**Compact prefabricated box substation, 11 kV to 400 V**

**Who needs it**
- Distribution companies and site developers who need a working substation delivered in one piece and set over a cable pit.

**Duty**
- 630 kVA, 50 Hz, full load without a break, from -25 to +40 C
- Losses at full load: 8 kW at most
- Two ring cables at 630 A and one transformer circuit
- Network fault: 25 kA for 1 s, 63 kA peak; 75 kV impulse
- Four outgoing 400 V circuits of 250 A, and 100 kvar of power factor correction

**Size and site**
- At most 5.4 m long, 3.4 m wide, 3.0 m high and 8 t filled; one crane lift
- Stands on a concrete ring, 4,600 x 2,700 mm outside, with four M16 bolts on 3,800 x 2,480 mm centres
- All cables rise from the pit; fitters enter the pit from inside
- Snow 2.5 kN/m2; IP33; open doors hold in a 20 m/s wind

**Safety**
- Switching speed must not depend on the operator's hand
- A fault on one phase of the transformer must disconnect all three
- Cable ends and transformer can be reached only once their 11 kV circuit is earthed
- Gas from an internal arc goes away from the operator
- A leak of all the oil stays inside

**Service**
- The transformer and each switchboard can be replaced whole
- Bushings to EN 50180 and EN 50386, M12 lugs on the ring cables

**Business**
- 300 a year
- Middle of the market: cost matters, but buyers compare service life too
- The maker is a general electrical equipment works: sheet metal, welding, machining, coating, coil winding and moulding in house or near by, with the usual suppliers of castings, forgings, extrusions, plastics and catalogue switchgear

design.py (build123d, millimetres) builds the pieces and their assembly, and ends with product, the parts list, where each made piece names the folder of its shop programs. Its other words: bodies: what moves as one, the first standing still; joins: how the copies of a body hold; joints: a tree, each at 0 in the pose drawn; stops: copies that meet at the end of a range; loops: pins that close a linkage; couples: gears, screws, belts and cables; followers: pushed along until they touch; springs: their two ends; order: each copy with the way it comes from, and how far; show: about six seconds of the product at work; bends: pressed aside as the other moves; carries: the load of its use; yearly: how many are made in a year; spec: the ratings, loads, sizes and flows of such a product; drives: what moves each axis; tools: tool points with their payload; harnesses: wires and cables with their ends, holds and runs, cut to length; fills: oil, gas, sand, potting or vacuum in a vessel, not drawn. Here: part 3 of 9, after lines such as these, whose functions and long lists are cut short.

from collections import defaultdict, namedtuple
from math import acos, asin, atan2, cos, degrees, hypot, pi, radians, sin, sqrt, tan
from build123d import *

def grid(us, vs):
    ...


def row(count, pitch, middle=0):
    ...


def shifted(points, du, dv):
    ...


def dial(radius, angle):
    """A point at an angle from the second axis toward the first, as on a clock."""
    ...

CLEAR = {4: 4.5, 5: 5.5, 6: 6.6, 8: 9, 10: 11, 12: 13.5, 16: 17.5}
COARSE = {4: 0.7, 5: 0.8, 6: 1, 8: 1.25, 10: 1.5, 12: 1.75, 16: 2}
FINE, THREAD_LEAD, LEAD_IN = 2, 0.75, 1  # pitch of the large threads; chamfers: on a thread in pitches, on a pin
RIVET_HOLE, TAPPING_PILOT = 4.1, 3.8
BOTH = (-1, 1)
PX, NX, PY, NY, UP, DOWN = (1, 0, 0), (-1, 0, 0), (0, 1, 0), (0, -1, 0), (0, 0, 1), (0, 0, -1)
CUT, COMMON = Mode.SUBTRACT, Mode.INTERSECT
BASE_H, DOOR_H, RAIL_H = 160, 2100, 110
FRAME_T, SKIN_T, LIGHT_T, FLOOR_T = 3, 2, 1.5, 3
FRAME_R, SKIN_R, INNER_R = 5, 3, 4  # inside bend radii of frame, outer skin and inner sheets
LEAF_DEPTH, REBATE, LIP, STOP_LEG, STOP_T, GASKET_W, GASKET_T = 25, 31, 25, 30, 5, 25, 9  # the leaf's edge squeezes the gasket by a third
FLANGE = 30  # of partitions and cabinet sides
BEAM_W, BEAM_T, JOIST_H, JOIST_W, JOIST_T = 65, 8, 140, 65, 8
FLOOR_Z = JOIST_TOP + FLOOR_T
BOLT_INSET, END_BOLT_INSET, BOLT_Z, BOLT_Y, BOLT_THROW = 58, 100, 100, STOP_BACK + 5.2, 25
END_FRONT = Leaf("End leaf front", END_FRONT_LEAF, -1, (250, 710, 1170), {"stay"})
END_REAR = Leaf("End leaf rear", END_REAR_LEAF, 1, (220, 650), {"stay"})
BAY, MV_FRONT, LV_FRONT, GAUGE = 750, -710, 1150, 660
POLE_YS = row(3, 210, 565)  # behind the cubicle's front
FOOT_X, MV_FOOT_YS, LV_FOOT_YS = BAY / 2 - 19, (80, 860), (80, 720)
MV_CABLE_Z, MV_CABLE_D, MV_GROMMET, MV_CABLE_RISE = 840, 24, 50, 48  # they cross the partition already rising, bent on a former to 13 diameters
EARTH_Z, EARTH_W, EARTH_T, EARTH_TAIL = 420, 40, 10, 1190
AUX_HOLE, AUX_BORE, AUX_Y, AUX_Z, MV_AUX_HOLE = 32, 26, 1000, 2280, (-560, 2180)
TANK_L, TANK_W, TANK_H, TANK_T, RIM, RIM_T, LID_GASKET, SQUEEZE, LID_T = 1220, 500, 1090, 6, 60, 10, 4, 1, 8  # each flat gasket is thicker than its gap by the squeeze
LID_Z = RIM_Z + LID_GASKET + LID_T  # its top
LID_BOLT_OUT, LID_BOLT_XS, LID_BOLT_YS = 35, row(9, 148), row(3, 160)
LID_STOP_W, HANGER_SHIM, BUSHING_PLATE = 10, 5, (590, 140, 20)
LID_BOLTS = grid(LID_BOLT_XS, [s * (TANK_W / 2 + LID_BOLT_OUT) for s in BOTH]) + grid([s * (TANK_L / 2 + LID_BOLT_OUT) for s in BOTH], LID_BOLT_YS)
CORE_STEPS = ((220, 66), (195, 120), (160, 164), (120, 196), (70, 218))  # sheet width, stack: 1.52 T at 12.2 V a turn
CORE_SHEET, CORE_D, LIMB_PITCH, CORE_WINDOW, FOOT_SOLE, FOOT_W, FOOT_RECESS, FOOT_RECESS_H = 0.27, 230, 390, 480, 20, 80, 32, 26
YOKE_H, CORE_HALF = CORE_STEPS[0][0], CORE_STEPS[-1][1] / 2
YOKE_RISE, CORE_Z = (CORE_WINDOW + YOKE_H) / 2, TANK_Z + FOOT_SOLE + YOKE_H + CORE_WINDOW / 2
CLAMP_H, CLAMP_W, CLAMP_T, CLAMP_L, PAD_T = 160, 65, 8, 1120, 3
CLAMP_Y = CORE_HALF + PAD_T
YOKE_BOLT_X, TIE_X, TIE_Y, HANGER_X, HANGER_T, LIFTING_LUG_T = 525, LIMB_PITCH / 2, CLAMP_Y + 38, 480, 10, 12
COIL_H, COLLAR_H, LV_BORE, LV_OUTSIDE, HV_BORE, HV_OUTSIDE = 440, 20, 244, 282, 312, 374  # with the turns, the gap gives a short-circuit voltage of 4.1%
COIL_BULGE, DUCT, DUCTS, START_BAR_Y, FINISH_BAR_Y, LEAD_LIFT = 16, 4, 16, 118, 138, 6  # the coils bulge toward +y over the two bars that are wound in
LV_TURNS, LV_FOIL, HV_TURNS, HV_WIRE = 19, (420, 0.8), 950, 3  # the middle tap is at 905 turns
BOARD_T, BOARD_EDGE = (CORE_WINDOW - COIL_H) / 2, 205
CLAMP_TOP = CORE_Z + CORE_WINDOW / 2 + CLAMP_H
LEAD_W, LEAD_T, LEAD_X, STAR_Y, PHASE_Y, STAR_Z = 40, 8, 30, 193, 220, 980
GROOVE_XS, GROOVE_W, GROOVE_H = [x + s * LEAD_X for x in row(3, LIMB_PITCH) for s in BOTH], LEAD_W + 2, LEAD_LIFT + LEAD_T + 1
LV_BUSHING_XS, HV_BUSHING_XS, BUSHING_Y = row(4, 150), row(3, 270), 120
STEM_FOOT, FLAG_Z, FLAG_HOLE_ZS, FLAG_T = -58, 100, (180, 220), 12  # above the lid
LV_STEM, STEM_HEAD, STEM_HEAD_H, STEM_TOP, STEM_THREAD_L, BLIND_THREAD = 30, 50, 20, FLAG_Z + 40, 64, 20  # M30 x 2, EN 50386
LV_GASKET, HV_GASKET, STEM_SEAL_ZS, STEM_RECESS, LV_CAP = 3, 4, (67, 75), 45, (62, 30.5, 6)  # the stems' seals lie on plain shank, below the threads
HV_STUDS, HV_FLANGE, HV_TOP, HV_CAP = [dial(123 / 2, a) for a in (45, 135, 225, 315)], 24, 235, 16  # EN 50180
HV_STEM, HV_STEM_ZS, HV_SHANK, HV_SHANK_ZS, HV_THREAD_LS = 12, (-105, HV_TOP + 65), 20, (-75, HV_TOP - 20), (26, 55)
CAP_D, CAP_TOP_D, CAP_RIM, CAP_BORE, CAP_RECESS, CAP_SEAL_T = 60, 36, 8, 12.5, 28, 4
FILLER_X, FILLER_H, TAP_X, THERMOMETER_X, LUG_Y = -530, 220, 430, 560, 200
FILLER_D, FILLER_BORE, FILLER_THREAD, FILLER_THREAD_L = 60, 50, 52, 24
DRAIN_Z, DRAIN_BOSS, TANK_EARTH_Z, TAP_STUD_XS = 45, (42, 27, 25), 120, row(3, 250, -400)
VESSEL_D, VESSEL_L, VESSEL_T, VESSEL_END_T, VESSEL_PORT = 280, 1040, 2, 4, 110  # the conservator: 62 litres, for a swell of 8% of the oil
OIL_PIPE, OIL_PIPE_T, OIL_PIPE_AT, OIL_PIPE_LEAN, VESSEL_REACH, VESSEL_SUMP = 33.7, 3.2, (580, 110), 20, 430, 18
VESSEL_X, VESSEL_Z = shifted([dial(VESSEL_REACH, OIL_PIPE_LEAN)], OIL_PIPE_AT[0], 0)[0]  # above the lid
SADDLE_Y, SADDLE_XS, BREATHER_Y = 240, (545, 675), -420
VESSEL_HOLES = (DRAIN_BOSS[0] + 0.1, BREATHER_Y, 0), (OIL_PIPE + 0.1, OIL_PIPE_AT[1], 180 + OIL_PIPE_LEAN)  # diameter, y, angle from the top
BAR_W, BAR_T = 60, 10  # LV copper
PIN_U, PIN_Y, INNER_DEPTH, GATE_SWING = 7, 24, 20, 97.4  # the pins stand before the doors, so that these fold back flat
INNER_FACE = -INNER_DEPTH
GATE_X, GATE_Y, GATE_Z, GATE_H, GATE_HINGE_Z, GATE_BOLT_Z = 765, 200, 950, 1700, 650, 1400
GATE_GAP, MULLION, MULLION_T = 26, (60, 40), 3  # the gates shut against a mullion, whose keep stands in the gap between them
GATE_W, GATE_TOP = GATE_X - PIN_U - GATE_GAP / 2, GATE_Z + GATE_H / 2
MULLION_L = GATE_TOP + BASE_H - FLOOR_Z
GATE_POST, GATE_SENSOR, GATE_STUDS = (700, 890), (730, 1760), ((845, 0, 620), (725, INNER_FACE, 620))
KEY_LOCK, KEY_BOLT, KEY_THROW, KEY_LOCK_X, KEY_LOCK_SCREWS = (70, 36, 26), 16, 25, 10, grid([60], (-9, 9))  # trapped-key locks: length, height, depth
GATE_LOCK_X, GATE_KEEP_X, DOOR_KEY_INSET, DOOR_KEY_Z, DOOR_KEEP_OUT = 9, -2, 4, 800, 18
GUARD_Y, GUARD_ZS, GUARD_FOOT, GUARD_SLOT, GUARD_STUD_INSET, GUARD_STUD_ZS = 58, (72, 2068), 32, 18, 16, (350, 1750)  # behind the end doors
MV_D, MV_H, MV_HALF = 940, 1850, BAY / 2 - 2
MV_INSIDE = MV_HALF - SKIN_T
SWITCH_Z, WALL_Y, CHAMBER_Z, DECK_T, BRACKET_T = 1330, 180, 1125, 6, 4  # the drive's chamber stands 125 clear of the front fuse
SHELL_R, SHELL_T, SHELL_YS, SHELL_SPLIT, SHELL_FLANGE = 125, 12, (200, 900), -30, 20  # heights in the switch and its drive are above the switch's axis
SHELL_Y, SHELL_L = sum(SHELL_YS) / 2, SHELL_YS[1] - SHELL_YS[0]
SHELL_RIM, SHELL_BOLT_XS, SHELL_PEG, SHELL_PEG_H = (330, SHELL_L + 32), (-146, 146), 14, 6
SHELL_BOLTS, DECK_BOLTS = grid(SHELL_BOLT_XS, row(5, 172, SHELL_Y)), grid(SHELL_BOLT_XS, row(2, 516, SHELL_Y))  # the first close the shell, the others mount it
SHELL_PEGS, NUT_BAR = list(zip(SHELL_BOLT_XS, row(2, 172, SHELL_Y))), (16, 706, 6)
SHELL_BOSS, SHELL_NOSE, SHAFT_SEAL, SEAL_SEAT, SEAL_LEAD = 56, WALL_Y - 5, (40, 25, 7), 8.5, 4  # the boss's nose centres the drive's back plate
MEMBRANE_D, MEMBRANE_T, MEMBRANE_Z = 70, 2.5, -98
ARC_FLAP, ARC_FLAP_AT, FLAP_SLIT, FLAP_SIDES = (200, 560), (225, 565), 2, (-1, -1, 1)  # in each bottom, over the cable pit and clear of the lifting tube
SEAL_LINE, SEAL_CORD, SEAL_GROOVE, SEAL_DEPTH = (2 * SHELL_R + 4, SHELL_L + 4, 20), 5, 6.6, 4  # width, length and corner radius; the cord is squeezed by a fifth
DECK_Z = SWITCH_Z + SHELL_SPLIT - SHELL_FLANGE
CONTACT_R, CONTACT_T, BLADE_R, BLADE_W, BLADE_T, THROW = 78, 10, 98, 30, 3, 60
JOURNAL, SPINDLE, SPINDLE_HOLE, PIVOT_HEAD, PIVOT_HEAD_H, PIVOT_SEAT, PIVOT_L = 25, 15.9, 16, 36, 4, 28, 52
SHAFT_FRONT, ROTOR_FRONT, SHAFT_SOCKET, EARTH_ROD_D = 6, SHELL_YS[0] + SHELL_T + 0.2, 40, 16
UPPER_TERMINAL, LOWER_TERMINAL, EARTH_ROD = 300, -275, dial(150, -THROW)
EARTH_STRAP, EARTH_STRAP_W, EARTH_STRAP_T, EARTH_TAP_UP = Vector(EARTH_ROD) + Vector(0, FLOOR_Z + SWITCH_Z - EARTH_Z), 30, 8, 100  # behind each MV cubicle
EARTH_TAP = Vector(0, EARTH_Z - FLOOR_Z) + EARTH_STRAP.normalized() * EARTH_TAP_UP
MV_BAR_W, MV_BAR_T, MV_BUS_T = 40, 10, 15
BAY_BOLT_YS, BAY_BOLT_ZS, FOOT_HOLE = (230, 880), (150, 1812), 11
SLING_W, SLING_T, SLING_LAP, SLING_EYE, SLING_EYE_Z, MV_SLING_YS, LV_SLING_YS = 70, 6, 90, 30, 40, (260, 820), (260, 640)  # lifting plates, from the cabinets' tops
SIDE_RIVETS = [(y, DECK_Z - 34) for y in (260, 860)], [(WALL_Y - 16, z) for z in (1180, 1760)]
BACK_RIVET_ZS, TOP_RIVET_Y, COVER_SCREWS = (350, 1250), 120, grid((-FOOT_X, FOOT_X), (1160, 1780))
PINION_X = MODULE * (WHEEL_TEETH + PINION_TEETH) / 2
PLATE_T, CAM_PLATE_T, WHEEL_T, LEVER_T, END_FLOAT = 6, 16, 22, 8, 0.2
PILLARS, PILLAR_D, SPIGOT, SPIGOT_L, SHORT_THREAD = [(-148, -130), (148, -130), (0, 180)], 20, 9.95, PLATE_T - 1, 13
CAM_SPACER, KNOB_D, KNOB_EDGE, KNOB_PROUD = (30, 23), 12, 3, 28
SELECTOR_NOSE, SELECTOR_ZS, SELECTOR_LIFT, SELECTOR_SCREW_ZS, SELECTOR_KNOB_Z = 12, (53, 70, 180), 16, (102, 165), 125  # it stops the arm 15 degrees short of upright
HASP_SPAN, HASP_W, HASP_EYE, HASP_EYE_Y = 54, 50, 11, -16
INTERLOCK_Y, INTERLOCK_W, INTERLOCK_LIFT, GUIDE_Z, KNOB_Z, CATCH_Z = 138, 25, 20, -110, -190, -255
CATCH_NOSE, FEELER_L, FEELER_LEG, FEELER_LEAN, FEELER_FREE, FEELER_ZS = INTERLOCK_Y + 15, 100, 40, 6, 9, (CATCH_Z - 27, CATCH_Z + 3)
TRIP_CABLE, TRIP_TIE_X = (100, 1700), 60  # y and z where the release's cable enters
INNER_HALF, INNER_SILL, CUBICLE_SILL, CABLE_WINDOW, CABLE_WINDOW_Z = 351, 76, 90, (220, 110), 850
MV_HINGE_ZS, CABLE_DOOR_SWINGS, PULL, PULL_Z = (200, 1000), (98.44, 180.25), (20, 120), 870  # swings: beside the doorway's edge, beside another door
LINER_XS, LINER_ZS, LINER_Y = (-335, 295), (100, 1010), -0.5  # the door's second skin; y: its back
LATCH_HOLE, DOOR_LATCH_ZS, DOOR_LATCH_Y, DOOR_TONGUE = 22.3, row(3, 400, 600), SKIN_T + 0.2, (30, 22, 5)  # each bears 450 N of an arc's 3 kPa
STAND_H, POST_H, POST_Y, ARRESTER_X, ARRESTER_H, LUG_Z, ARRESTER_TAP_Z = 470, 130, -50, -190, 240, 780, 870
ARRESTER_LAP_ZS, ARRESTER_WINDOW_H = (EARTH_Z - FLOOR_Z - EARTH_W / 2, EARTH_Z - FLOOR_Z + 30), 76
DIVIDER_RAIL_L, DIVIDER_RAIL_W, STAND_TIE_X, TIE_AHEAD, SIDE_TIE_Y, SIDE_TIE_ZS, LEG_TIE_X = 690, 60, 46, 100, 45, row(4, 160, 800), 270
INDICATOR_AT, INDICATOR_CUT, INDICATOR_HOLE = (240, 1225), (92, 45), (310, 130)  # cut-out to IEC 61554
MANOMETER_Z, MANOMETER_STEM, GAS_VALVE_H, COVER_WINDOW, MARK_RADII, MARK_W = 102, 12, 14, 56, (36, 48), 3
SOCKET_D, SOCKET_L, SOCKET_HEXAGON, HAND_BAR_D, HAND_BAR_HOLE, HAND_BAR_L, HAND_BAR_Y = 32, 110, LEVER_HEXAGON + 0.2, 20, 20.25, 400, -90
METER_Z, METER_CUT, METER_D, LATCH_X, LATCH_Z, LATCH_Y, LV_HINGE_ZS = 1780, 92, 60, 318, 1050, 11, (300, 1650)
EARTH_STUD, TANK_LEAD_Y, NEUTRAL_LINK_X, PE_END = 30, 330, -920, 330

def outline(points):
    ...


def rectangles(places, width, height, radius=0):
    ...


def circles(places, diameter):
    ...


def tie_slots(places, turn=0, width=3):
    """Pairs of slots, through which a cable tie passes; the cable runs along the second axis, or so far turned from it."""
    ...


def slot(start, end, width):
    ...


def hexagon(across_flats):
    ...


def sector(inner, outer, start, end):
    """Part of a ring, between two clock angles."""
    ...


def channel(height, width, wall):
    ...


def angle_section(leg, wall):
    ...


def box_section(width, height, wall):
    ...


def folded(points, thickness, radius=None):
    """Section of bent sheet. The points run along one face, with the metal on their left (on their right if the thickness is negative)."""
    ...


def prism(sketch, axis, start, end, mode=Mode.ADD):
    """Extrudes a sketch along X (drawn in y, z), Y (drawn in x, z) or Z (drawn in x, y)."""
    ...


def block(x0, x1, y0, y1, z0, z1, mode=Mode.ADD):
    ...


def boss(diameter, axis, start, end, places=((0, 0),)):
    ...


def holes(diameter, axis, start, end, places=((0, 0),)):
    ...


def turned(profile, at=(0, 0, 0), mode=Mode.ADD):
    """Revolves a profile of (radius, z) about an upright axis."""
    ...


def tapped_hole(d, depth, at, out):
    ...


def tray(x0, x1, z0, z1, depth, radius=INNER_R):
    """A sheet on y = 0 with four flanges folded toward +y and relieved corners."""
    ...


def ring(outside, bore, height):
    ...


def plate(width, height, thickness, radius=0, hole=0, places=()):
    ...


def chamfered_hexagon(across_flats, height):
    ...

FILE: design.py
def tank_rim(length, bolts):
    """Mitred angle; its heel lies along x at the tank's mouth, and its flange points to +y."""
    with BuildPart() as part:
        prism(Rot(0, 0, -90) * angle_section(RIM, RIM_T), "X", -length / 2 - RIM, length / 2 + RIM)
        prism(outline([(-length / 2, 0), (length / 2, 0), (length / 2 + RIM, RIM), (-length / 2 - RIM, RIM)]), "Z", -RIM, 0, COMMON)
        holes(10, "Z", -RIM_T, 0, grid(bolts, [LID_BOLT_OUT]))
    return part.part


def make_tank_rim_long():
    return tank_rim(TANK_L, LID_BOLT_XS)


def make_tank_rim_end():
    return tank_rim(TANK_W, LID_BOLT_YS)


def make_drain_boss():
    return ring(*DRAIN_BOSS)


def make_drain_valve():
    with BuildPart() as part:
        chamfered_hexagon(36, 14)
        boss(27, "Z", -16, 0)
        boss(42, "Z", 14, 50)  # cap over the outlet
        holes(20, "Z", -16, 25)
    return part.part


def make_earth_boss():
    with BuildPart() as part:
        boss(EARTH_STUD, "Z", 0, EARTH_STUD)
        holes(12, "Z", 0, EARTH_STUD)
    return part.part


def make_lid_stop():
    """The lid is bolted down on to the stops, which set the gasket's squeeze."""
    return plate(TANK_W + RIM, LID_STOP_W, LID_GASKET)


def make_lid_gasket():
    reach = RIM - LID_STOP_W - 4
    with BuildPart() as part:
        add(plate(TANK_L + 2 * reach, TANK_W + 2 * reach, LID_GASKET + SQUEEZE, 0, CLEAR[10], LID_BOLTS))
        prism(rectangles([(0, 0)], TANK_L + 4, TANK_W + 4, 5), "Z", 0, LID_GASKET + SQUEEZE, CUT)
    return part.part


def make_tank_lid():
    with BuildPart() as part:
        add(plate(TANK_L + 2 * RIM + 20, TANK_W + 2 * RIM + 20, LID_T, 12, CLEAR[10], LID_BOLTS))
        prism(rectangles([(0, BUSHING_Y)], *BUSHING_PLATE), "Z", 0, LID_T, CUT)
        holes(74, "Z", 0, LID_T, grid(HV_BUSHING_XS, [-BUSHING_Y]))  # EN 50180, 250 A
        for diameter, x in ((FILLER_BORE, FILLER_X), (30.5, TAP_X), (22, THERMOMETER_X)):
            holes(diameter, "Z", 0, LID_T, [(x, 0)])
        holes(DRAIN_BOSS[1], "Z", 0, LID_T, [OIL_PIPE_AT])
    return part.part


def make_bushing_plate():
    """Austenitic, and seal-welded into the lid, so that no magnetic ring closes round one phase. The holes are to EN 50386, 1250 A."""
    return plate(*BUSHING_PLATE[:2], LID_T, BUSHING_PLATE[2], 56, grid(LV_BUSHING_XS, [0]))


def make_lifting_lug():
    half = LIFTING_LUG_T / 2
    with BuildPart() as part:
        block(-45, 45, -half, half, 0, 55)
        boss(90, "Y", -half, half, [(0, 55)])
        holes(42, "Y", -half, half, [(0, 55)])
    return part.part


def make_filler_pipe():
    with BuildPart() as part:
        add(ring(FILLER_D, FILLER_BORE, FILLER_H))
        holes(FILLER_THREAD, "Z", FILLER_H - FILLER_THREAD_L, FILLER_H)
    return part.part


def make_relief_valve():
    with BuildPart() as part:
        turned([(20, -18), (26, -18), (26, 0), (38, 0), (38, 12), (32, 12), (32, 85), (42, 88), (42, 120), (34, 130), (0, 130), (0, 85), (20, 85)])
        prism(slot((0, 32), (0, 66), 22), "Y", -33, -29, CUT)  # level window
    return part.part


def make_conservator_shell():
    with BuildPart() as part:
        boss(VESSEL_D, "Y", -VESSEL_L / 2, VESSEL_L / 2)
        holes(VESSEL_D - 2 * VESSEL_T, "Y", -VESSEL_L / 2, VESSEL_L / 2)
        for diameter, y, angle in VESSEL_HOLES:
            extrude(Rot(0, angle, 0) * circles([(0, y)], diameter), VESSEL_D, mode=CUT)
    return part.part


def make_conservator_end():
    with BuildPart() as part:
        boss(VESSEL_D + 10, "Z", 0, VESSEL_END_T)
        holes(DRAIN_BOSS[1], "Z", 0, VESSEL_END_T, [(VESSEL_PORT, 0)])
    return part.part


def make_conservator_saddle():
    horns = shifted([dial(VESSEL_D / 2, 180 + OIL_PIPE_LEAN + s * 45) for s in BOTH], VESSEL_X, VESSEL_Z)
    with BuildPart() as part:
        prism(outline([*grid(SADDLE_XS, [0]), *horns]), "Y", -TANK_T / 2, TANK_T / 2)
        holes(VESSEL_D, "Y", -TANK_T, TANK_T, [(VESSEL_X, VESSEL_Z)])
    return part.part


def make_oil_pipe():
    """Its mitred foot stands on the lid; its top stands clear of the conservator's sump."""
    with BuildPart() as part:
        boss(OIL_PIPE, "Z", -OIL_PIPE, VESSEL_REACH - VESSEL_D / 2 + VESSEL_SUMP)
        holes(OIL_PIPE - 2 * OIL_PIPE_T, "Z", -OIL_PIPE, VESSEL_REACH)
        split(bisect_by=Plane(Rot(0, -OIL_PIPE_LEAN, 0)))
    return part.part


def fitting_stem():
    chamfered_hexagon(36, 14)
    boss(DRAIN_BOSS[1], "Z", -16, 0)


def make_breather():
    with BuildPart() as part:
        fitting_stem()
        turned([(0, 14), (52, 14), (52, 34), (48, 34), (48, 140), (52, 140), (52, 160), (0, 160)])  # valve base, gel jar and cap
    return part.part


def make_level_gauge():
    with BuildPart() as part:
        fitting_stem()
        turned([(0, 14), (40, 14), (40, 40), (35, 40), (35, 37), (0, 37)])
    return part.part


def make_thermometer():
    with BuildPart() as part:
        chamfered_hexagon(36, 12)
        boss(27, "Z", -20, 0)
        boss(10, "Z", -175, 50)
        boss(100, "Y", -16, 16, [(0, 95)])
        holes(90, "Y", -16, -13, [(0, 95)])
    return part.part


def make_tap_changer():
    with BuildPart() as part:
        boss(50, "Z", -70, -LID_T)
        boss(30, "Z", -LID_T, 24)
        block(-800, 30, -20, 20, -110, -70)
        boss(8, "Y", -34, -20, [(x + dx, -90) for x in TAP_STUD_XS for dx in row(6, 30)])
        holes(14.1, "Z", -40, 24)
        prism(sector(6, 12, -75, 75), "Z", 12, 18.1, CUT)
    return part.part


def make_tap_knob():
    with BuildPart() as part:
        boss(14, "Z", -39.9, 24.1)
        prism(sector(6, 11.8, -15, 15), "Z", 12.1, 18)
        boss(28, "Z", 24.1, 36)
        prism(slot((0, -9), (0, 9), 9), "Z", 36, 58)
    return part.part


# ---------------------------------------------------------------- Transformer: core and coils
def stepped(sheet):
    """Packets of mitred sheets; sheet(half width) gives the outline of one."""
    with BuildPart() as part:
        for width, stack in CORE_STEPS:
            prism(outline(sheet(width / 2)), "Y", -stack / 2, stack / 2)
    return part.part


def make_outer_limb():
    return stepped(lambda w: [(w, -YOKE_RISE - w), (w, YOKE_RISE + w), (-w, YOKE_RISE - w), (-w, w - YOKE_RISE)])


def make_centre_limb():
    return stepped(lambda w: [(0, -YOKE_RISE), (w, w - YOKE_RISE), (w, YOKE_RISE - w), (0, YOKE_RISE), (-w, YOKE_RISE - w), (-w, w - YOKE_RISE)])


def make_yoke():
    return stepped(lambda w: [(LIMB_PITCH + w, w), (-LIMB_PITCH - w, w), (w - LIMB_PITCH, -w), (-w, -w), (0, 0), (w, -w), (LIMB_PITCH - w, -w)])


def make_yoke_clamp():
    """The flange on z = 0 presses the coils."""
    with BuildPart() as part:
        prism(channel(CLAMP_H, CLAMP_W, CLAMP_T), "X", -CLAMP_L / 2, CLAMP_L / 2)
        holes(CLEAR[16], "Y", 0, CLAMP_T, [(s * YOKE_BOLT_X, YOKE_H / 2) for s in BOTH])
        holes(CLEAR[12], "Z", 0, CLAMP_T, [(s * TIE_X, TIE_Y - CLAMP_Y) for s in BOTH])
        holes(CLEAR[12], "Z", CLAMP_H - CLAMP_T, CLAMP_H, [(s * HANGER_X, TIE_Y - CLAMP_Y) for s in BOTH])
    return part.part


def make_yoke_pad():
    return plate(2 * LIMB_PITCH + YOKE_H, CLAMP_H, PAD_T)


def make_core_foot():
    height = FOOT_SOLE + YOKE_H - CLAMP_H
    with BuildPart() as part:
        block(-FOOT_W / 2, FOOT_W / 2, 3 - TANK_W / 2, TANK_W / 2 - 3, 0, height)  # its ends locate the core in the tank
        block(-FOOT_W / 2, FOOT_W / 2, -CLAMP_Y, CLAMP_Y, FOOT_SOLE, height, CUT)
        holes(CLEAR[12], "Z", 0, height, [(0, s * TIE_Y) for s in BOTH])
        holes(FOOT_RECESS, "Z", 0, FOOT_RECESS_H, [(0, s * TIE_Y) for s in BOTH])
    return part.part


def make_core_hanger():
    height = LID_Z - LID_T - CLAMP_TOP - HANGER_SHIM
    with BuildPart() as part:
        prism(folded([(-25, 0), (45, 0), (45, height)], HANGER_T, 12), "Y", -25, 25)
        holes(CLEAR[12], "Z", 0, HANGER_T)
    return part.part


def make_hanger_shim():
    """Its thickness, 1 to 10, is chosen from the measured tank, so that the feet reach the floor as the lid reaches its stops."""
    return plate(45, 45, HANGER_SHIM, 3, CLEAR[12], [(0, 0)])


def make_pressure_board(edge=BOARD_EDGE):
    with BuildPart() as part:
        block(-CLAMP_L / 2, CLAMP_L / 2, CLAMP_Y, edge, 0, BOARD_T)
        holes(CLEAR[12], "Z", 0, BOARD_T, [(s * TIE_X, TIE_Y) for s in BOTH])
    return part.part


def make_lead_board():
    """The LV leads pass through its grooves."""
    with BuildPart() as part:
        add(make_pressure_board(CLAMP_Y + CLAMP_W))
        prism(rectangles(grid(GROOVE_XS, [CLAMP_Y + CLAMP_W / 2]), GROOVE_W, CLAMP_W), "Z", 0, GROOVE_H, CUT)
    return part.part


def make_lead_rail():
    """The HV and tap leads are taped to its edge."""
    with BuildPart() as part:
        block(-HANGER_X - 70, HANGER_X + 70, -BOARD_EDGE, -CLAMP_Y - CLAMP_T, 0, BOARD_T)
        holes(CLEAR[12], "Z", 0, BOARD_T, [(s * HANGER_X, -TIE_Y) for s in BOTH])
    return part.part


def coil_outline(diameter):
    return slot((0, 0), (0, COIL_BULGE), diameter)


def coil_ring(outside, bore, height):
    with BuildPart() as part:
        prism(coil_outline(outside) - coil_outline(bore), "Z", 0, height)
    return part.part


def duct_sticks():
    with BuildSketch() as sketch:
        with PolarLocations(HV_OUTSIDE / 3, DUCTS):
            Rectangle(HV_OUTSIDE / 3, 12)
    return sketch.sketch


def make_core_tube():
    with BuildPart() as part:
        add(ring(LV_BORE, CORE_D + 1, COIL_H))
        prism(circles([(0, 0)], LV_BORE + 2) - circles([(0, 0)], LV_BORE - 2 * DUCT) - duct_sticks(), "Z", 0, COIL_H, CUT)  # oil ducts
    return part.part


def make_lv_winding():
    """The start bar lies in its bore, the finish bar on its last turn."""
    with BuildPart() as part:
        prism(coil_outline(LV_OUTSIDE), "Z", 0, COIL_H)
        holes(LV_BORE, "Z", 0, COIL_H)
        block(-LEAD_X - LEAD_W / 2, LEAD_W / 2 - LEAD_X, 0, START_BAR_Y + LEAD_T, 0, COIL_H, CUT)
        block(-LEAD_X - LEAD_W / 2, LEAD_W / 2 - LEAD_X, 0, START_BAR_Y + LEAD_T + 2, COIL_H - LEAD_T, COIL_H, CUT)
        block(LEAD_X - LEAD_W / 2, LEAD_X + LEAD_W / 2, FINISH_BAR_Y, HV_OUTSIDE, 0, COIL_H, CUT)
    return part.part


def make_barrier_tube():
    """Sticks keep an oil duct open on each of its faces."""
    with BuildPart() as part:
        add(coil_ring(HV_BORE, LV_OUTSIDE, COIL_H))
        for outside, bore in ((LV_OUTSIDE + 2 * DUCT, LV_OUTSIDE - 2), (HV_BORE + 2, HV_BORE - 2 * DUCT)):
            prism(coil_outline(outside) - coil_outline(bore) - duct_sticks(), "Z", 0, COIL_H, CUT)
    return part.part


def make_hv_winding():
    return coil_ring(HV_OUTSIDE, HV_BORE, COIL_H - 2 * COLLAR_H)


def make_end_collar():
    return coil_ring(HV_OUTSIDE, HV_BORE + 5, COLLAR_H)


def lead_foot(start, plane, top):
    """It runs up the foil's whole width, and leaves over the coil's end, clear of it."""
    prism(folded([(start + LEAD_T, -(COIL_H + LV_FOIL[0]) / 2), (start + LEAD_T, LEAD_LIFT), (plane, LEAD_LIFT), (plane, top)], LEAD_T, 12), "X", -LEAD_W / 2, LEAD_W / 2)


def lead_head(x, plane, bottom, top):
    prism(folded([(plane, bottom), (plane, top), (BUSHING_Y - 22, top)], LEAD_T, 10), "X", x - LEAD_W / 2, x + LEAD_W / 2)
    holes(CLEAR[12], "Z", top - LEAD_T, top, [(x, BUSHING_Y)])


def phase_lead(phase):
    """From the top of its coil, up behind the clamp, to the foot of its bushing."""
    across, top = LV_BUSHING_XS[phase + 1] - row(3, LIMB_PITCH)[phase] - LEAD_X, LID_Z + STEM_FOOT - CORE_Z - COIL_H / 2
    half, low, high = LEAD_W / 2, 60, top - 60
    knee = half * tan(atan2(across, high - low) / 2)
    with BuildPart() as part:
        lead_foot(FINISH_BAR_Y, PHASE_Y, low - 15)
        prism(outline([(half, low - 15), (half, low - knee), (across + half, high - knee), (across + half, high + 15),
                       (across - half, high + 15), (across - half, high + knee), (-half, low + knee), (-half, low - 15)]), "Y", PHASE_Y - LEAD_T, PHASE_Y)
        lead_head(across, PHASE_Y, high + 15, top)
    return part.part


def make_phase_lead_a():
    return phase_lead(0)


def make_phase_lead_b():
    return phase_lead(1)


def make_phase_lead_c():
    return phase_lead(2)


def make_star_lead():
    with BuildPart() as part:
        lead_foot(START_BAR_Y, STAR_Y, STAR_Z + LEAD_W / 2 - CORE_Z - COIL_H / 2)
    return part.part


def make_star_bar():
    return plate(2 * LIMB_PITCH + LEAD_W, LEAD_W, LEAD_T)


def make_neutral_lead():
    with BuildPart() as part:
        lead_head(0, STAR_Y, -LEAD_W / 2, LID_Z + STEM_FOOT - STAR_Z)
    return part.part


# ---------------------------------------------------------------- Transformer: bushings, with the lid's top on z = 0
def make_lv_porcelain():
    with BuildPart() as part:
        turned([(15.5, -7), (27, -7), (27, LV_GASKET), (45, LV_GASKET), (45, 22), (41, 28), (41, 34), (53, 36), (54, 41), (38, 54), (35, 72), (32, 75), (15.5, 75)])
        holes(STEM_RECESS, "Z", *STEM_SEAL_ZS)
    return part.part


def make_lv_inner_porcelain():
    with BuildPart() as part:
        turned([(15.5, -LID_T), (45, -LID_T), (45, -26), (33, STEM_FOOT + STEM_HEAD_H), (15.5, STEM_FOOT + STEM_HEAD_H)])
    return part.part


def make_lv_gasket():
    return ring(90, 54.5, LV_GASKET + SQUEEZE)


def make_stem_seal():
    return ring(STEM_RECESS - 4.5, LV_STEM, STEM_SEAL_ZS[1] - STEM_SEAL_ZS[0] + 2 * SQUEEZE)


def make_lv_cap():
    """It shuts the seal in its recess, and passes the nut's force to the porcelain."""
    return ring(*LV_CAP)


def make_lv_stem():
    with BuildPart() as part:
        boss(STEM_HEAD, "Z", STEM_FOOT, STEM_FOOT + STEM_HEAD_H)
        boss(LV_STEM, "Z", STEM_FOOT, STEM_TOP)
        chamfer(part.edges().sort_by(Axis.Z)[-1], THREAD_LEAD * FINE)
        tapped_hole(12, BLIND_THREAD, (0, 0, STEM_FOOT), DOWN)
    return part.part


def make_terminal_flag():
    with BuildPart() as part:
        prism(rectangles([(0, 0)], BAR_W, 48, 10), "Z", FLAG_Z, FLAG_Z + 50)
        block(-BAR_W / 2, BAR_W / 2, -FLAG_T / 2, FLAG_T / 2, FLAG_Z + 50, FLAG_HOLE_ZS[1] + 20)
        holes(30, "Z", FLAG_Z, FLAG_Z + 44)
        holes(CLEAR[12], "Y", -FLAG_T, FLAG_T, grid([0], FLAG_HOLE_ZS))
    return part.part


def make_hv_porcelain():
    sheds = [p for z in (100, 145, 190) for p in ((38, z), (44, z + 4), (66, z - 4), (70, z - 1), (69, z + 5), (44, z + 20), (38, z + 27))]
    with BuildPart() as part:
        turned([(16, -85), (31, -85), (35, -80), (35, HV_GASKET), (54, HV_GASKET), (54, HV_FLANGE), (38, HV_FLANGE), *sheds, (34, HV_TOP), (6.5, HV_TOP), (6.5, HV_SHANK_ZS[1]), (16, HV_SHANK_ZS[1])])
    return part.part


def make_hv_gasket():
    return ring(108, 71, HV_GASKET + SQUEEZE)


def make_hv_flange_half():
    with BuildPart() as part:
        prism(sector(39, 76, 2, 178), "Z", 0, 6)
        holes(CLEAR[10], "Z", 0, 6, HV_STUDS[:2])
    return part.part


def make_hv_stem():
    with BuildPart() as part:
        boss(HV_STEM, "Z", *HV_STEM_ZS)
        chamfer(part.edges().filter_by(GeomType.CIRCLE), THREAD_LEAD * COARSE[HV_STEM])
        boss(HV_SHANK, "Z", *HV_SHANK_ZS)  # its shoulder bears under the porcelain's head
    return part.part


def make_hv_cap():
    with BuildPart() as part:
        turned([(0, 0), (CAP_D / 2, 0), (CAP_D / 2, CAP_RIM), (CAP_TOP_D / 2, HV_CAP), (0, HV_CAP)])
        holes(CAP_BORE, "Z", 0, HV_CAP)
        holes(CAP_RECESS, "Z", 0, CAP_SEAL_T)
    return part.part


def make_cap_seal():
    return ring(CAP_RECESS - 3, HV_STEM, CAP_SEAL_T + SQUEEZE)


# ---------------------------------------------------------------- Guard gates
def make_pin_hinge_fixed():
    with BuildPart() as part:
        boss(13, "Z", -40, 0)
        block(-5, 5, 0, PIN_Y, -40, -1)
        boss(6, "Z", 0, 36)
        boss(9, "Z", 36, 39)
    return part.part


def make_pin_hinge_moving():
    with BuildPart() as part:
        boss(13, "Z", 0.05, 40)
        block(2, PIN_U, -3, PIN_Y - 4, 1, 40)
        holes(6.1, "Z", 0, 40)
        holes(9.2, "Z", 35.9, 40)
    return part.part


def gate_post(side):
    """Its outer leg reaches the doorway's post, which steadies it and leaves no way round the gate."""
    inner, outer, foot = *(side * x for x in GATE_POST), FLOOR_Z - BASE_H
    with BuildPart() as part:
        prism(folded([(inner, 50), (inner, 0), (outer, 0), (outer, REBATE + FRAME_T - GATE_Y)], side * FRAME_T, FRAME_R), "Z", foot, GATE_Z + GATE_H / 2)
        block(inner, outer + side * FRAME_T, -GATE_Y, BEAM_W + 2 - GATE_Y, foot, 2, CUT)
        holes(18.5, "Y", 0, FRAME_T, [(side * GATE_SENSOR[0], GATE_SENSOR[1])])
    return part.part


def make_gate_post_left():
    return gate_post(-1)


def make_gate_post_right():
    return gate_post(1)


def make_gate_frame_tube():
    """One stands between the gates as their mullion; the other lies on both gate posts and holds its top."""
    with BuildPart() as part:
        prism(box_section(*MULLION, MULLION_T), "Z", 0, MULLION_L)
    return part.part

def make_guard_gate():
    with BuildPart() as part:
        tray(0, GATE_W, -GATE_H / 2, GATE_H / 2, INNER_DEPTH)
        prism(rectangles(grid(row(16, 36, GATE_W / 2 - 25), row(10, 156)), 30, 148), "Y", 0, SKIN_T, CUT)
        holes(CLEAR[5], "Y", 0, SKIN_T, [(GATE_X - PIN_U - GATE_LOCK_X - x, GATE_Z - GATE_BOLT_Z - z) for x, z in KEY_LOCK_SCREWS])
    return part.part


def keep(face):
    """The key lock's bolt passes through it, along z; face: how far the lock's back stands before its foot."""
    axis = face + KEY_LOCK[2] / 2
    with BuildPart() as part:
        block(-KEY_LOCK[1], KEY_LOCK[1], 0, axis + KEY_BOLT, 0, PLATE_T)
        holes(KEY_BOLT + 1, "Z", 0, PLATE_T, [(0, axis)])
    return part.part


def make_gate_keep():
    return keep(INNER_DEPTH)


def make_door_keep():
    return keep(0)


def make_key_lock():
    """Its back lies on y = 0, and its bolt leaves toward -x. One key serves all three locks: each holds it fast while its own bolt is drawn."""
    length, height, depth = KEY_LOCK
    with BuildPart() as part:
        prism(rectangles([(length / 2, 0)], length, height, 3), "Y", -depth, 0)
        boss(20, "Y", -depth - 3, -depth, [(length - 16, 0)])
        prism(rectangles([(length - 16, 0)], 3, 12), "Y", -depth - 3, -depth, CUT)  # keyway
        holes(KEY_BOLT + 0.1, "X", 0, 6, [(-depth / 2, 0)])
        holes(KEY_BOLT + 3.1, "X", 6, 26 + KEY_THROW, [(-depth / 2, 0)])
        holes(5, "Y", -11, 0, KEY_LOCK_SCREWS)
    return part.part


def make_key_lock_bolt():
    """As drawn back."""
    with BuildPart() as part:
        boss(KEY_BOLT, "X", -3, 6 + KEY_THROW, [(-KEY_LOCK[2] / 2, 0)])
        chamfer(part.edges().sort_by(Axis.X)[0], LEAD_IN)
        boss(KEY_BOLT + 3, "X", 6 + KEY_THROW, 26 + KEY_THROW, [(-KEY_LOCK[2] / 2, 0)])
    return part.part


def end_guard(leaf):
    """It closes an end doorway and is unbolted only from inside. Its slots pass no hand; the knobs of the leaf's bolts reach through it."""
    edge, seat = leaf.width / 2 - 4, REBATE + FRAME_T
    with BuildPart() as part:
        prism(folded([(s * x, y) for s in BOTH for x, y in ((edge - GUARD_FOOT, GUARD_Y), (edge - GUARD_FOOT, seat), (edge, seat))[::s]], LIGHT_T, SKIN_R), "Z", *GUARD_ZS)
        prism(rectangles(grid(row(leaf.width // 50 - 4, 50), row(3, 320, 1400)), GUARD_SLOT, 300), "Y", GUARD_Y, GUARD_Y + LIGHT_T, CUT)
        prism(rectangles(grid([leaf.hand * (leaf.width / 2 - END_BOLT_INSET)], row(2, DOOR_H - 2 * BOLT_Z - BOLT_THROW, DOOR_H / 2)), 30, 50, 5), "Y", GUARD_Y, GUARD_Y + LIGHT_T, CUT)
        holes(CLEAR[10], "Y", seat, seat + LIGHT_T, guard_studs(leaf))
    return part.part


def guard_studs(leaf):
    return grid(row(2, leaf.width - 2 * GUARD_STUD_INSET), GUARD_STUD_ZS)


def make_end_front_guard():
    return end_guard(END_FRONT)


def make_end_rear_guard():
    return end_guard(END_REAR)


def make_gate_sensor():
    with BuildPart() as part:
        boss(18, "Z", -19, 40)
        prism(hexagon(24), "Z", 0, 4)
    return part.part


# ---------------------------------------------------------------- MV cubicles
def cubicle_side(side, window=True, cables=False):
    """A tray that lies with the cubicle's depth along side * x."""
    def web(points):
        return [(side * y, z) for y, z in points]
    inset = MV_HALF - FOOT_X
    with BuildPart() as part:
        tray(0, side * (MV_D - SKIN_T), 0, MV_H - SKIN_T, FLANGE)
        holes(RIVET_HOLE, "Y", 0, SKIN_T, web(SIDE_RIVETS[0] + SIDE_RIVETS[1]))
        holes(RIVET_HOLE, "X", side * (MV_D - 5), side * MV_D, grid([inset], BACK_RIVET_ZS))
        holes(RIVET_HOLE, "Z", MV_H - 5, MV_H, web([(TOP_RIVET_Y, inset)]))
        holes(TAPPING_PILOT, "X", 0, side * SKIN_T, [(inset, z) for _, z in COVER_SCREWS[:2]])
        holes(FOOT_HOLE, "Z", 0, SKIN_T, web(grid(MV_FOOT_YS, [inset])))
        if window:
            prism(rectangles(web([(POLE_YS[1] - MV_BUS_T / 2, SWITCH_Z + UPPER_TERMINAL)]), 700 + MV_BUS_T, 300, 30), "Y", 0, SKIN_T, CUT)
            holes(CLEAR[8], "Y", 0, SKIN_T, web(grid(BAY_BOLT_YS, BAY_BOLT_ZS)))
        if cables:
            holes(MV_GROMMET, "Y", 0, SKIN_T, web(grid(POLE_YS, [MV_CABLE_Z - FLOOR_Z])))
            holes(AUX_HOLE, "Y", 0, SKIN_T, web([TRIP_CABLE]))
            prism(tie_slots(web(grid([SIDE_TIE_Y], SIDE_TIE_ZS))), "Y", 0, SKIN_T, CUT)
    return part.part


def make_cubicle_side_left():
    return cubicle_side(-1)


def make_cubicle_side_right():
    return cubicle_side(1)


def make_cubicle_end_left():
    return cubicle_side(-1, window=False)


def make_cubicle_end_right():
    return cubicle_side(1, window=False, cables=True)


def make_cubicle_back():
    with BuildPart() as part:
        prism(folded([(MV_D, 0), (MV_D, MV_H), (0, MV_H)], SKIN_T, INNER_R), "X", -MV_HALF, MV_HALF)
        holes(RIVET_HOLE, "Y", MV_D - SKIN_T, MV_D, grid((-FOOT_X, FOOT_X), BACK_RIVET_ZS))
        holes(RIVET_HOLE, "Z", MV_H - SKIN_T, MV_H, grid((-FOOT_X, FOOT_X), [TOP_RIVET_Y]))
        holes(CLEAR[8], "Y", MV_D - SKIN_T, MV_D, [(0, EARTH_Z - FLOOR_Z), EARTH_TAP])
        holes(EARTH_ROD_D + 2, "Y", MV_D - SKIN_T, MV_D, shifted([EARTH_ROD], 0, SWITCH_Z))
        prism(rectangles(grid((-220, 220), [600]), 2, 400), "Z", MV_H - SKIN_T, MV_H, CUT)  # a flap that an arc's pressure bends up, away from the front
        prism(rectangles([(0, 801)], 430, 2), "Z", MV_H - SKIN_T, MV_H, CUT)
    return part.part


def make_arrester_bay_back():
    with BuildPart() as part:
        add(make_cubicle_back())
        block(*row(2, EARTH_W + 2, ARRESTER_X), MV_D - SKIN_T, MV_D, ARRESTER_LAP_ZS[0] - 1, ARRESTER_LAP_ZS[0] + ARRESTER_WINDOW_H + 1, CUT)
    return part.part


def make_bay_spacer():
    span = BAY_BOLT_YS[1] - BAY_BOLT_YS[0]
    return plate(span + 40, 40, BAY - 2 * MV_HALF, 0, CLEAR[8], grid(row(2, span), [0]))


def make_sling_plate():
    with BuildPart() as part:
        block(0, SLING_T, -SLING_W / 2, SLING_W / 2, -SLING_LAP, SLING_EYE_Z)
        boss(SLING_W, "X", 0, SLING_T, [(0, SLING_EYE_Z)])
        holes(SLING_EYE, "X", 0, SLING_T, [(0, SLING_EYE_Z)])
    return part.part


def cubicle_bottom(side):
    """Its front edge is folded up as the sill behind the door. An arc's pressure bends the flap down, and vents into the cable pit."""
    (width, length), (x, y) = ARC_FLAP, ARC_FLAP_AT
    slit = rectangles([(side * x, y)], width, length) - rectangles([(side * (x - FLAP_SLIT), y)], width, length - 2 * FLAP_SLIT)
    with BuildPart() as part:
        prism(folded([(SKIN_T, CUBICLE_SILL), (SKIN_T, SKIN_T), (MV_D - 8, SKIN_T)], SKIN_T, INNER_R), "X", 10 - FOOT_X, FOOT_X - 10)
        prism(slit, "Z", SKIN_T, 2 * SKIN_T, CUT)
        prism(rectangles(grid([side * (x - width / 2)], row(4, 135, y)), FLAP_SLIT, 100), "Z", SKIN_T, 2 * SKIN_T, CUT)  # it bends on the webs between these, at 3 kPa
    return part.part


def make_feeder_bottom():
    return cubicle_bottom(FLAP_SIDES[2])


def make_ring_bottom():
    with BuildPart() as part:
        add(cubicle_bottom(FLAP_SIDES[0]))
        holes(70, "Z", SKIN_T, 2 * SKIN_T, grid([0], POLE_YS))
        block(-1, 1, POLE_YS[0], POLE_YS[2], SKIN_T, 2 * SKIN_T, CUT)  # no closed steel ring round one phase
    return part.part


def make_switch_deck():
    with BuildPart() as part:
        prism(folded([(MV_INSIDE, -48), (MV_INSIDE, 0), (-MV_INSIDE, 0), (-MV_INSIDE, -48)], DECK_T), "Y", WALL_Y + SKIN_T, MV_D - 8)
        prism(rectangles([(0, SHELL_Y)], 2 * SHELL_R + 4, SHELL_L + 4), "Z", -DECK_T, 0, CUT)
        holes(6, "Z", -DECK_T, 0, DECK_BOLTS)
        holes(18, "Z", -DECK_T, 0, SHELL_BOLTS)  # room for the ends of the shell's own screws
        holes(RIVET_HOLE, "X", -MV_INSIDE, MV_INSIDE, shifted(SIDE_RIVETS[0], 0, -DECK_Z))
    return part.part


def make_drive_wall():
    rear, flat = WALL_Y + SKIN_T, MV_INSIDE - 2 * SKIN_T
    with BuildPart() as part:
        prism(folded([(MV_INSIDE, WALL_Y - FLANGE), (MV_INSIDE, rear), (-MV_INSIDE, rear), (-MV_INSIDE, WALL_Y - FLANGE)], SKIN_T), "Z", CHAMBER_Z + 2 * SKIN_T, MV_H - 9)
        prism(folded([(5, CHAMBER_Z), (rear, CHAMBER_Z), (rear, CHAMBER_Z + 20)], SKIN_T), "X", -flat, flat)
        holes(SHELL_BOSS + 2, "Y", WALL_Y, rear, [(0, SWITCH_Z)])
        holes(30, "Y", WALL_Y, rear, [(PINION_X, SWITCH_Z), (0, SWITCH_Z + MANOMETER_Z)])
        holes(AUX_HOLE, "Z", CHAMBER_Z, CHAMBER_Z + SKIN_T, [INDICATOR_HOLE])
        holes(RIVET_HOLE, "X", -MV_INSIDE, MV_INSIDE, SIDE_RIVETS[1])
        prism(rectangles([(0, INTERLOCK_Y + LEVER_T / 2)], INTERLOCK_W + 0.5, LEVER_T + 0.5), "Z", CHAMBER_Z, CHAMBER_Z + SKIN_T, CUT)
    return part.part


def make_drive_cover():
    with BuildPart() as part:
        block(-MV_HALF, MV_HALF, -SKIN_T, 0, CHAMBER_Z, MV_H)
        holes(CLEAR[5], "Y", -SKIN_T, 0, COVER_SCREWS)
        holes(COVER_WINDOW, "Y", -SKIN_T, 0, [(0, SWITCH_Z), (0, SWITCH_Z + MANOMETER_Z)])
        for angle in row(3, THROW, THROW):  # the disc is read against these: closed, open, earthed
            prism(Pos(0, SWITCH_Z) * slot(*[dial(radius, angle) for radius in MARK_RADII], MARK_W), "Y", -SKIN_T, 0, CUT)
        prism(rectangles([INDICATOR_AT], *INDICATOR_CUT), "Y", -SKIN_T, 0, CUT)
        holes(SOCKET_D + 4, "Y", -SKIN_T, 0, [(PINION_X, SWITCH_Z)])
        prism(slot((0, SWITCH_Z + KNOB_Z), (0, SWITCH_Z + KNOB_Z + INTERLOCK_LIFT), KNOB_D + 2), "Y", -SKIN_T, 0, CUT)
        prism(Pos(PINION_X, SWITCH_Z + SELECTOR_KNOB_Z) * slot((0, 0), (0, SELECTOR_LIFT), KNOB_D + 2), "Y", -SKIN_T, 0, CUT)
    return part.part


def make_socket_hasp():
    """A padlock through both ears keeps the lever out, at closed, open or earthed."""
    half, ear = HASP_SPAN / 2, HASP_EYE_Y - HASP_EYE
    with BuildPart() as part:
        prism(folded([(-half, ear), (-half, 0), (half, 0), (half, ear)], -SKIN_T), "Z", -HASP_W / 2, HASP_W / 2)
        holes(SOCKET_D + 4, "Y", -SKIN_T, 0)
        holes(HASP_EYE, "X", -half, half, [(HASP_EYE_Y, 0)])
    return part.part


def make_cable_door():
    with BuildPart() as part:
        tray(-INNER_HALF, INNER_HALF, INNER_SILL + 4, CHAMBER_Z - 4, INNER_DEPTH)
        prism(rectangles([(0, CABLE_WINDOW_Z)], *CABLE_WINDOW, 15), "Y", 0, SKIN_T, CUT)
        holes(LATCH_HOLE, "Y", 0, SKIN_T, grid([LATCH_X], DOOR_LATCH_ZS))
    return part.part


def make_door_liner():
    """Welded into the cable door by its four edges, it makes a closed box that doesn't twist. It lies as seen from inside the cubicle."""
    with BuildPart() as part:
        tray(*[-x for x in LINER_XS], *LINER_ZS, LINER_Y - INNER_FACE - SKIN_T)
        prism(rectangles([(0, CABLE_WINDOW_Z)], CABLE_WINDOW[0] + 50, CABLE_WINDOW[1] + 50, 10), "Y", 0, SKIN_T, CUT)
    return part.part


def make_cable_door_pane():
    return plate(CABLE_WINDOW[0] + 40, CABLE_WINDOW[1] + 40, 6, 5)


def make_door_pull():
    """An angle on the door's edge; the fingers go behind it."""
    width, height = PULL
    with BuildPart() as part:
        prism(folded([(0, -1), (0, INNER_FACE + 1), (width, INNER_FACE + 1)], SKIN_T), "Z", -height / 2, height / 2)
    return part.part


def make_door_catch():
    with BuildPart() as part:
        prism(folded([(CATCH_NOSE, 0), (INNER_FACE + SKIN_T, 0), (INNER_FACE + SKIN_T, -50)], FRAME_T), "X", -22, 22)
        prism(rectangles([(0, INTERLOCK_Y + LEVER_T / 2)], INTERLOCK_W + 4, LEVER_T + 1), "Z", -FRAME_T, 0, CUT)
    return part.part


# ---------------------------------------------------------------- Load switch: its axis is y
def shell_half(split, side, turret):
    """side: 1 above the split, -1 below it; turret: the profile round each terminal."""
    centre = 0 if side > 0 else split

    def trough(radius):
        with BuildSketch() as sketch:
            add(slot((0, centre), (0, centre - side * SHELL_R), 2 * radius))
            add(rectangles([(0, split - side * 2 * SHELL_R)], 4 * SHELL_R, 4 * SHELL_R), mode=CUT)
        return sketch.sketch
    prism(trough(SHELL_R), "Y", *SHELL_YS)
    prism(rectangles([(0, SHELL_Y)], *SHELL_RIM, 15), "Z", split, split + side * SHELL_FLANGE)
    for y in POLE_YS:
        turned(turret, (0, y, 0))
    prism(trough(SHELL_R - SHELL_T), "Y", SHELL_YS[0] + SHELL_T, SHELL_YS[1] - SHELL_T, CUT)
    prism(rectangles(grid([0], POLE_YS), MV_BAR_W, CONTACT_T), "Z", side * CONTACT_R, side * UPPER_TERMINAL, CUT)
    holes(CLEAR[6], "Z", split, split + side * SHELL_FLANGE, SHELL_BOLTS + DECK_BOLTS)


def earth_tongue():
    return Rot(0, 0, THROW) * rectangles([(0, (CONTACT_R + 166) / 2)], 38, 166 - CONTACT_R, 6)


def make_upper_shell():
    sheds = [p for z in (165, 200, 235) for p in ((36, z), (58, z + 2), (58, z + 8), (36, z + 18))]
    front, rear = SHELL_NOSE, SHELL_Y + SHELL_RIM[1] / 2
    with BuildPart() as part:
        shell_half(SHELL_SPLIT, 1, [(0, 100), (52, 100), (50, 135), *sheds, (32, 270), (0, 270)])
        boss(SHELL_BOSS, "Y", front, SHELL_YS[0])
        boss(SHELL_BOSS, "Y", SHELL_YS[1], rear)
        holes(JOURNAL + 0.1, "Y", front, rear)
        holes(SHAFT_SEAL[0], "Y", front, front + SEAL_SEAT)
        chamfer(part.faces().sort_by(Axis.Y)[0].edges(), LEAD_IN)
        holes(SHELL_PEG, "Z", SHELL_SPLIT, SHELL_SPLIT + SHELL_PEG_H + 1, SHELL_PEGS)
        for y in POLE_YS:
            prism(earth_tongue(), "Y", y - CONTACT_T / 2, y + CONTACT_T / 2, CUT)
        holes(12.1, "Y", SHELL_YS[0], SHELL_YS[0] + SHELL_T, [(0, MANOMETER_Z)])  # gas valve
    return part.part


def make_lower_shell():
    """The seal lies against the outer wall of its groove, where the gas presses it."""
    width, length, radius = SEAL_LINE
    outer, inner = (rectangles([(0, SHELL_Y)], width + 2 * u, length + 2 * u, radius + u) for u in (SEAL_CORD / 2, SEAL_CORD / 2 - SEAL_GROOVE))
    with BuildPart() as part:
        shell_half(SHELL_SPLIT, -1, [(0, -130), (50, -130), (44, -200), (34, -215), (0, -215)])
        prism(outer - inner, "Z", SHELL_SPLIT - SEAL_DEPTH, SHELL_SPLIT, CUT)
        boss(SHELL_PEG - 0.1, "Z", SHELL_SPLIT, SHELL_SPLIT + SHELL_PEG_H, SHELL_PEGS)  # they line the two halves' contacts up
        chamfer(part.edges().group_by(Axis.Z)[-1], LEAD_IN)
        holes(MEMBRANE_D, "Y", SHELL_YS[1] - SHELL_T + MEMBRANE_T, SHELL_YS[1], [(0, MEMBRANE_Z)])  # bursting membrane, toward the rear
        prism(rectangles(grid(SHELL_BOLT_XS, [SHELL_Y]), NUT_BAR[0] + 1, NUT_BAR[1] + 4, 2), "Z", SHELL_SPLIT - SHELL_FLANGE, SHELL_SPLIT - SHELL_FLANGE + NUT_BAR[2], CUT)
    return part.part


def make_shell_nut_bar():
    """It lies in the lower flange, and takes the screws that close the shell."""
    with BuildPart() as part:
        add(plate(*NUT_BAR))
        for size, places in ((6, SHELL_BOLTS), (CLEAR[6], DECK_BOLTS)):
            holes(size, "Z", 0, NUT_BAR[2], [(0, y - SHELL_Y) for x, y in places if x > 0])
    return part.part


def make_shell_gasket():
    """O-ring, as it lies in its groove."""
    line = rectangles([(0, 0)], *SEAL_LINE).wire()
    with BuildPart() as part:
        with BuildSketch(Plane(line @ 0, z_dir=line % 0)):
            Circle(SEAL_CORD / 2)
        sweep(path=line)
    return part.part


def make_gas_valve():
    with BuildPart() as part:
        chamfered_hexagon(19, GAS_VALVE_H)
        boss(12, "Z", -SHELL_T, 0)
        holes(5, "Z", -SHELL_T, GAS_VALVE_H)
        holes(10, "Z", 3, GAS_VALVE_H)
    return part.part


def make_gas_gauge():
    """Its stem opens the filling valve; its dial stands behind the cover's window."""
    dial_face = SHELL_YS[0] - GAS_VALVE_H - 2
    with BuildPart() as part:
        boss(63, "Z", dial_face - 26, dial_face)
        fillet(part.edges().sort_by(Axis.Z)[0], 4)
        prism(hexagon(14), "Z", dial_face - 40, dial_face - 26)
        boss(MANOMETER_STEM, "Z", 0, dial_face - 40)
        boss(10, "Z", -9, 0)
        holes(3, "Z", -9, dial_face - 26)
        holes(54, "Z", dial_face - 2, dial_face)
    return part.part


def make_upper_contact():
    top = UPPER_TERMINAL + 20
    with BuildPart() as part:
        prism(rectangles([(0, (CONTACT_R + top) / 2)], MV_BAR_W, top - CONTACT_R, 10), "Y", -CONTACT_T / 2, CONTACT_T / 2)
        holes(10, "Y", -CONTACT_T, CONTACT_T, [(0, UPPER_TERMINAL)])
    return part.part


def make_lower_contact():
    """Its horn meets the blades again when their other end is on the earth contact."""
    bottom = LOWER_TERMINAL - 20
    with BuildPart() as part:
        prism(rectangles([(0, (bottom - CONTACT_R - 2) / 2)], MV_BAR_W, -bottom - CONTACT_R - 2, 10), "Y", -CONTACT_T / 2, CONTACT_T / 2)
        prism(sector(CONTACT_R, BLADE_R + 6, 2 * THROW - 14, 180), "Y", -CONTACT_T / 2, CONTACT_T / 2)
        holes(10, "Y", -CONTACT_T, CONTACT_T, [(0, LOWER_TERMINAL)])
    return part.part


def make_earth_contact():
    with BuildPart() as part:
        prism(earth_tongue(), "Y", -CONTACT_T / 2, CONTACT_T / 2)
        holes(EARTH_ROD_D + 0.1, "Y", -CONTACT_T, CONTACT_T, [EARTH_ROD])
    return part.part


def make_earth_rod():
    with BuildPart() as part:
        boss(EARTH_ROD_D, "Y", POLE_YS[0] - 15 - MV_D, 0)
        tapped_hole(8, SHORT_THREAD, (0, 0, 0), PY)
    return part.part


def make_earth_strap():
    """From the earth bar, at the origin, up to the earth rod; the tapped hole takes the leads in the cable room."""
    with BuildPart() as part:
        block(-EARTH_STRAP_W / 2, EARTH_STRAP.length + EARTH_STRAP_W / 2, -EARTH_STRAP_W / 2, EARTH_STRAP_W / 2, 0, EARTH_STRAP_T)
        holes(CLEAR[8], "Z", 0, EARTH_STRAP_T, [(0, 0), (EARTH_STRAP.length, 0)])
        holes(8, "Z", 0, EARTH_STRAP_T, [(EARTH_TAP_UP, 0)])
    return part.part
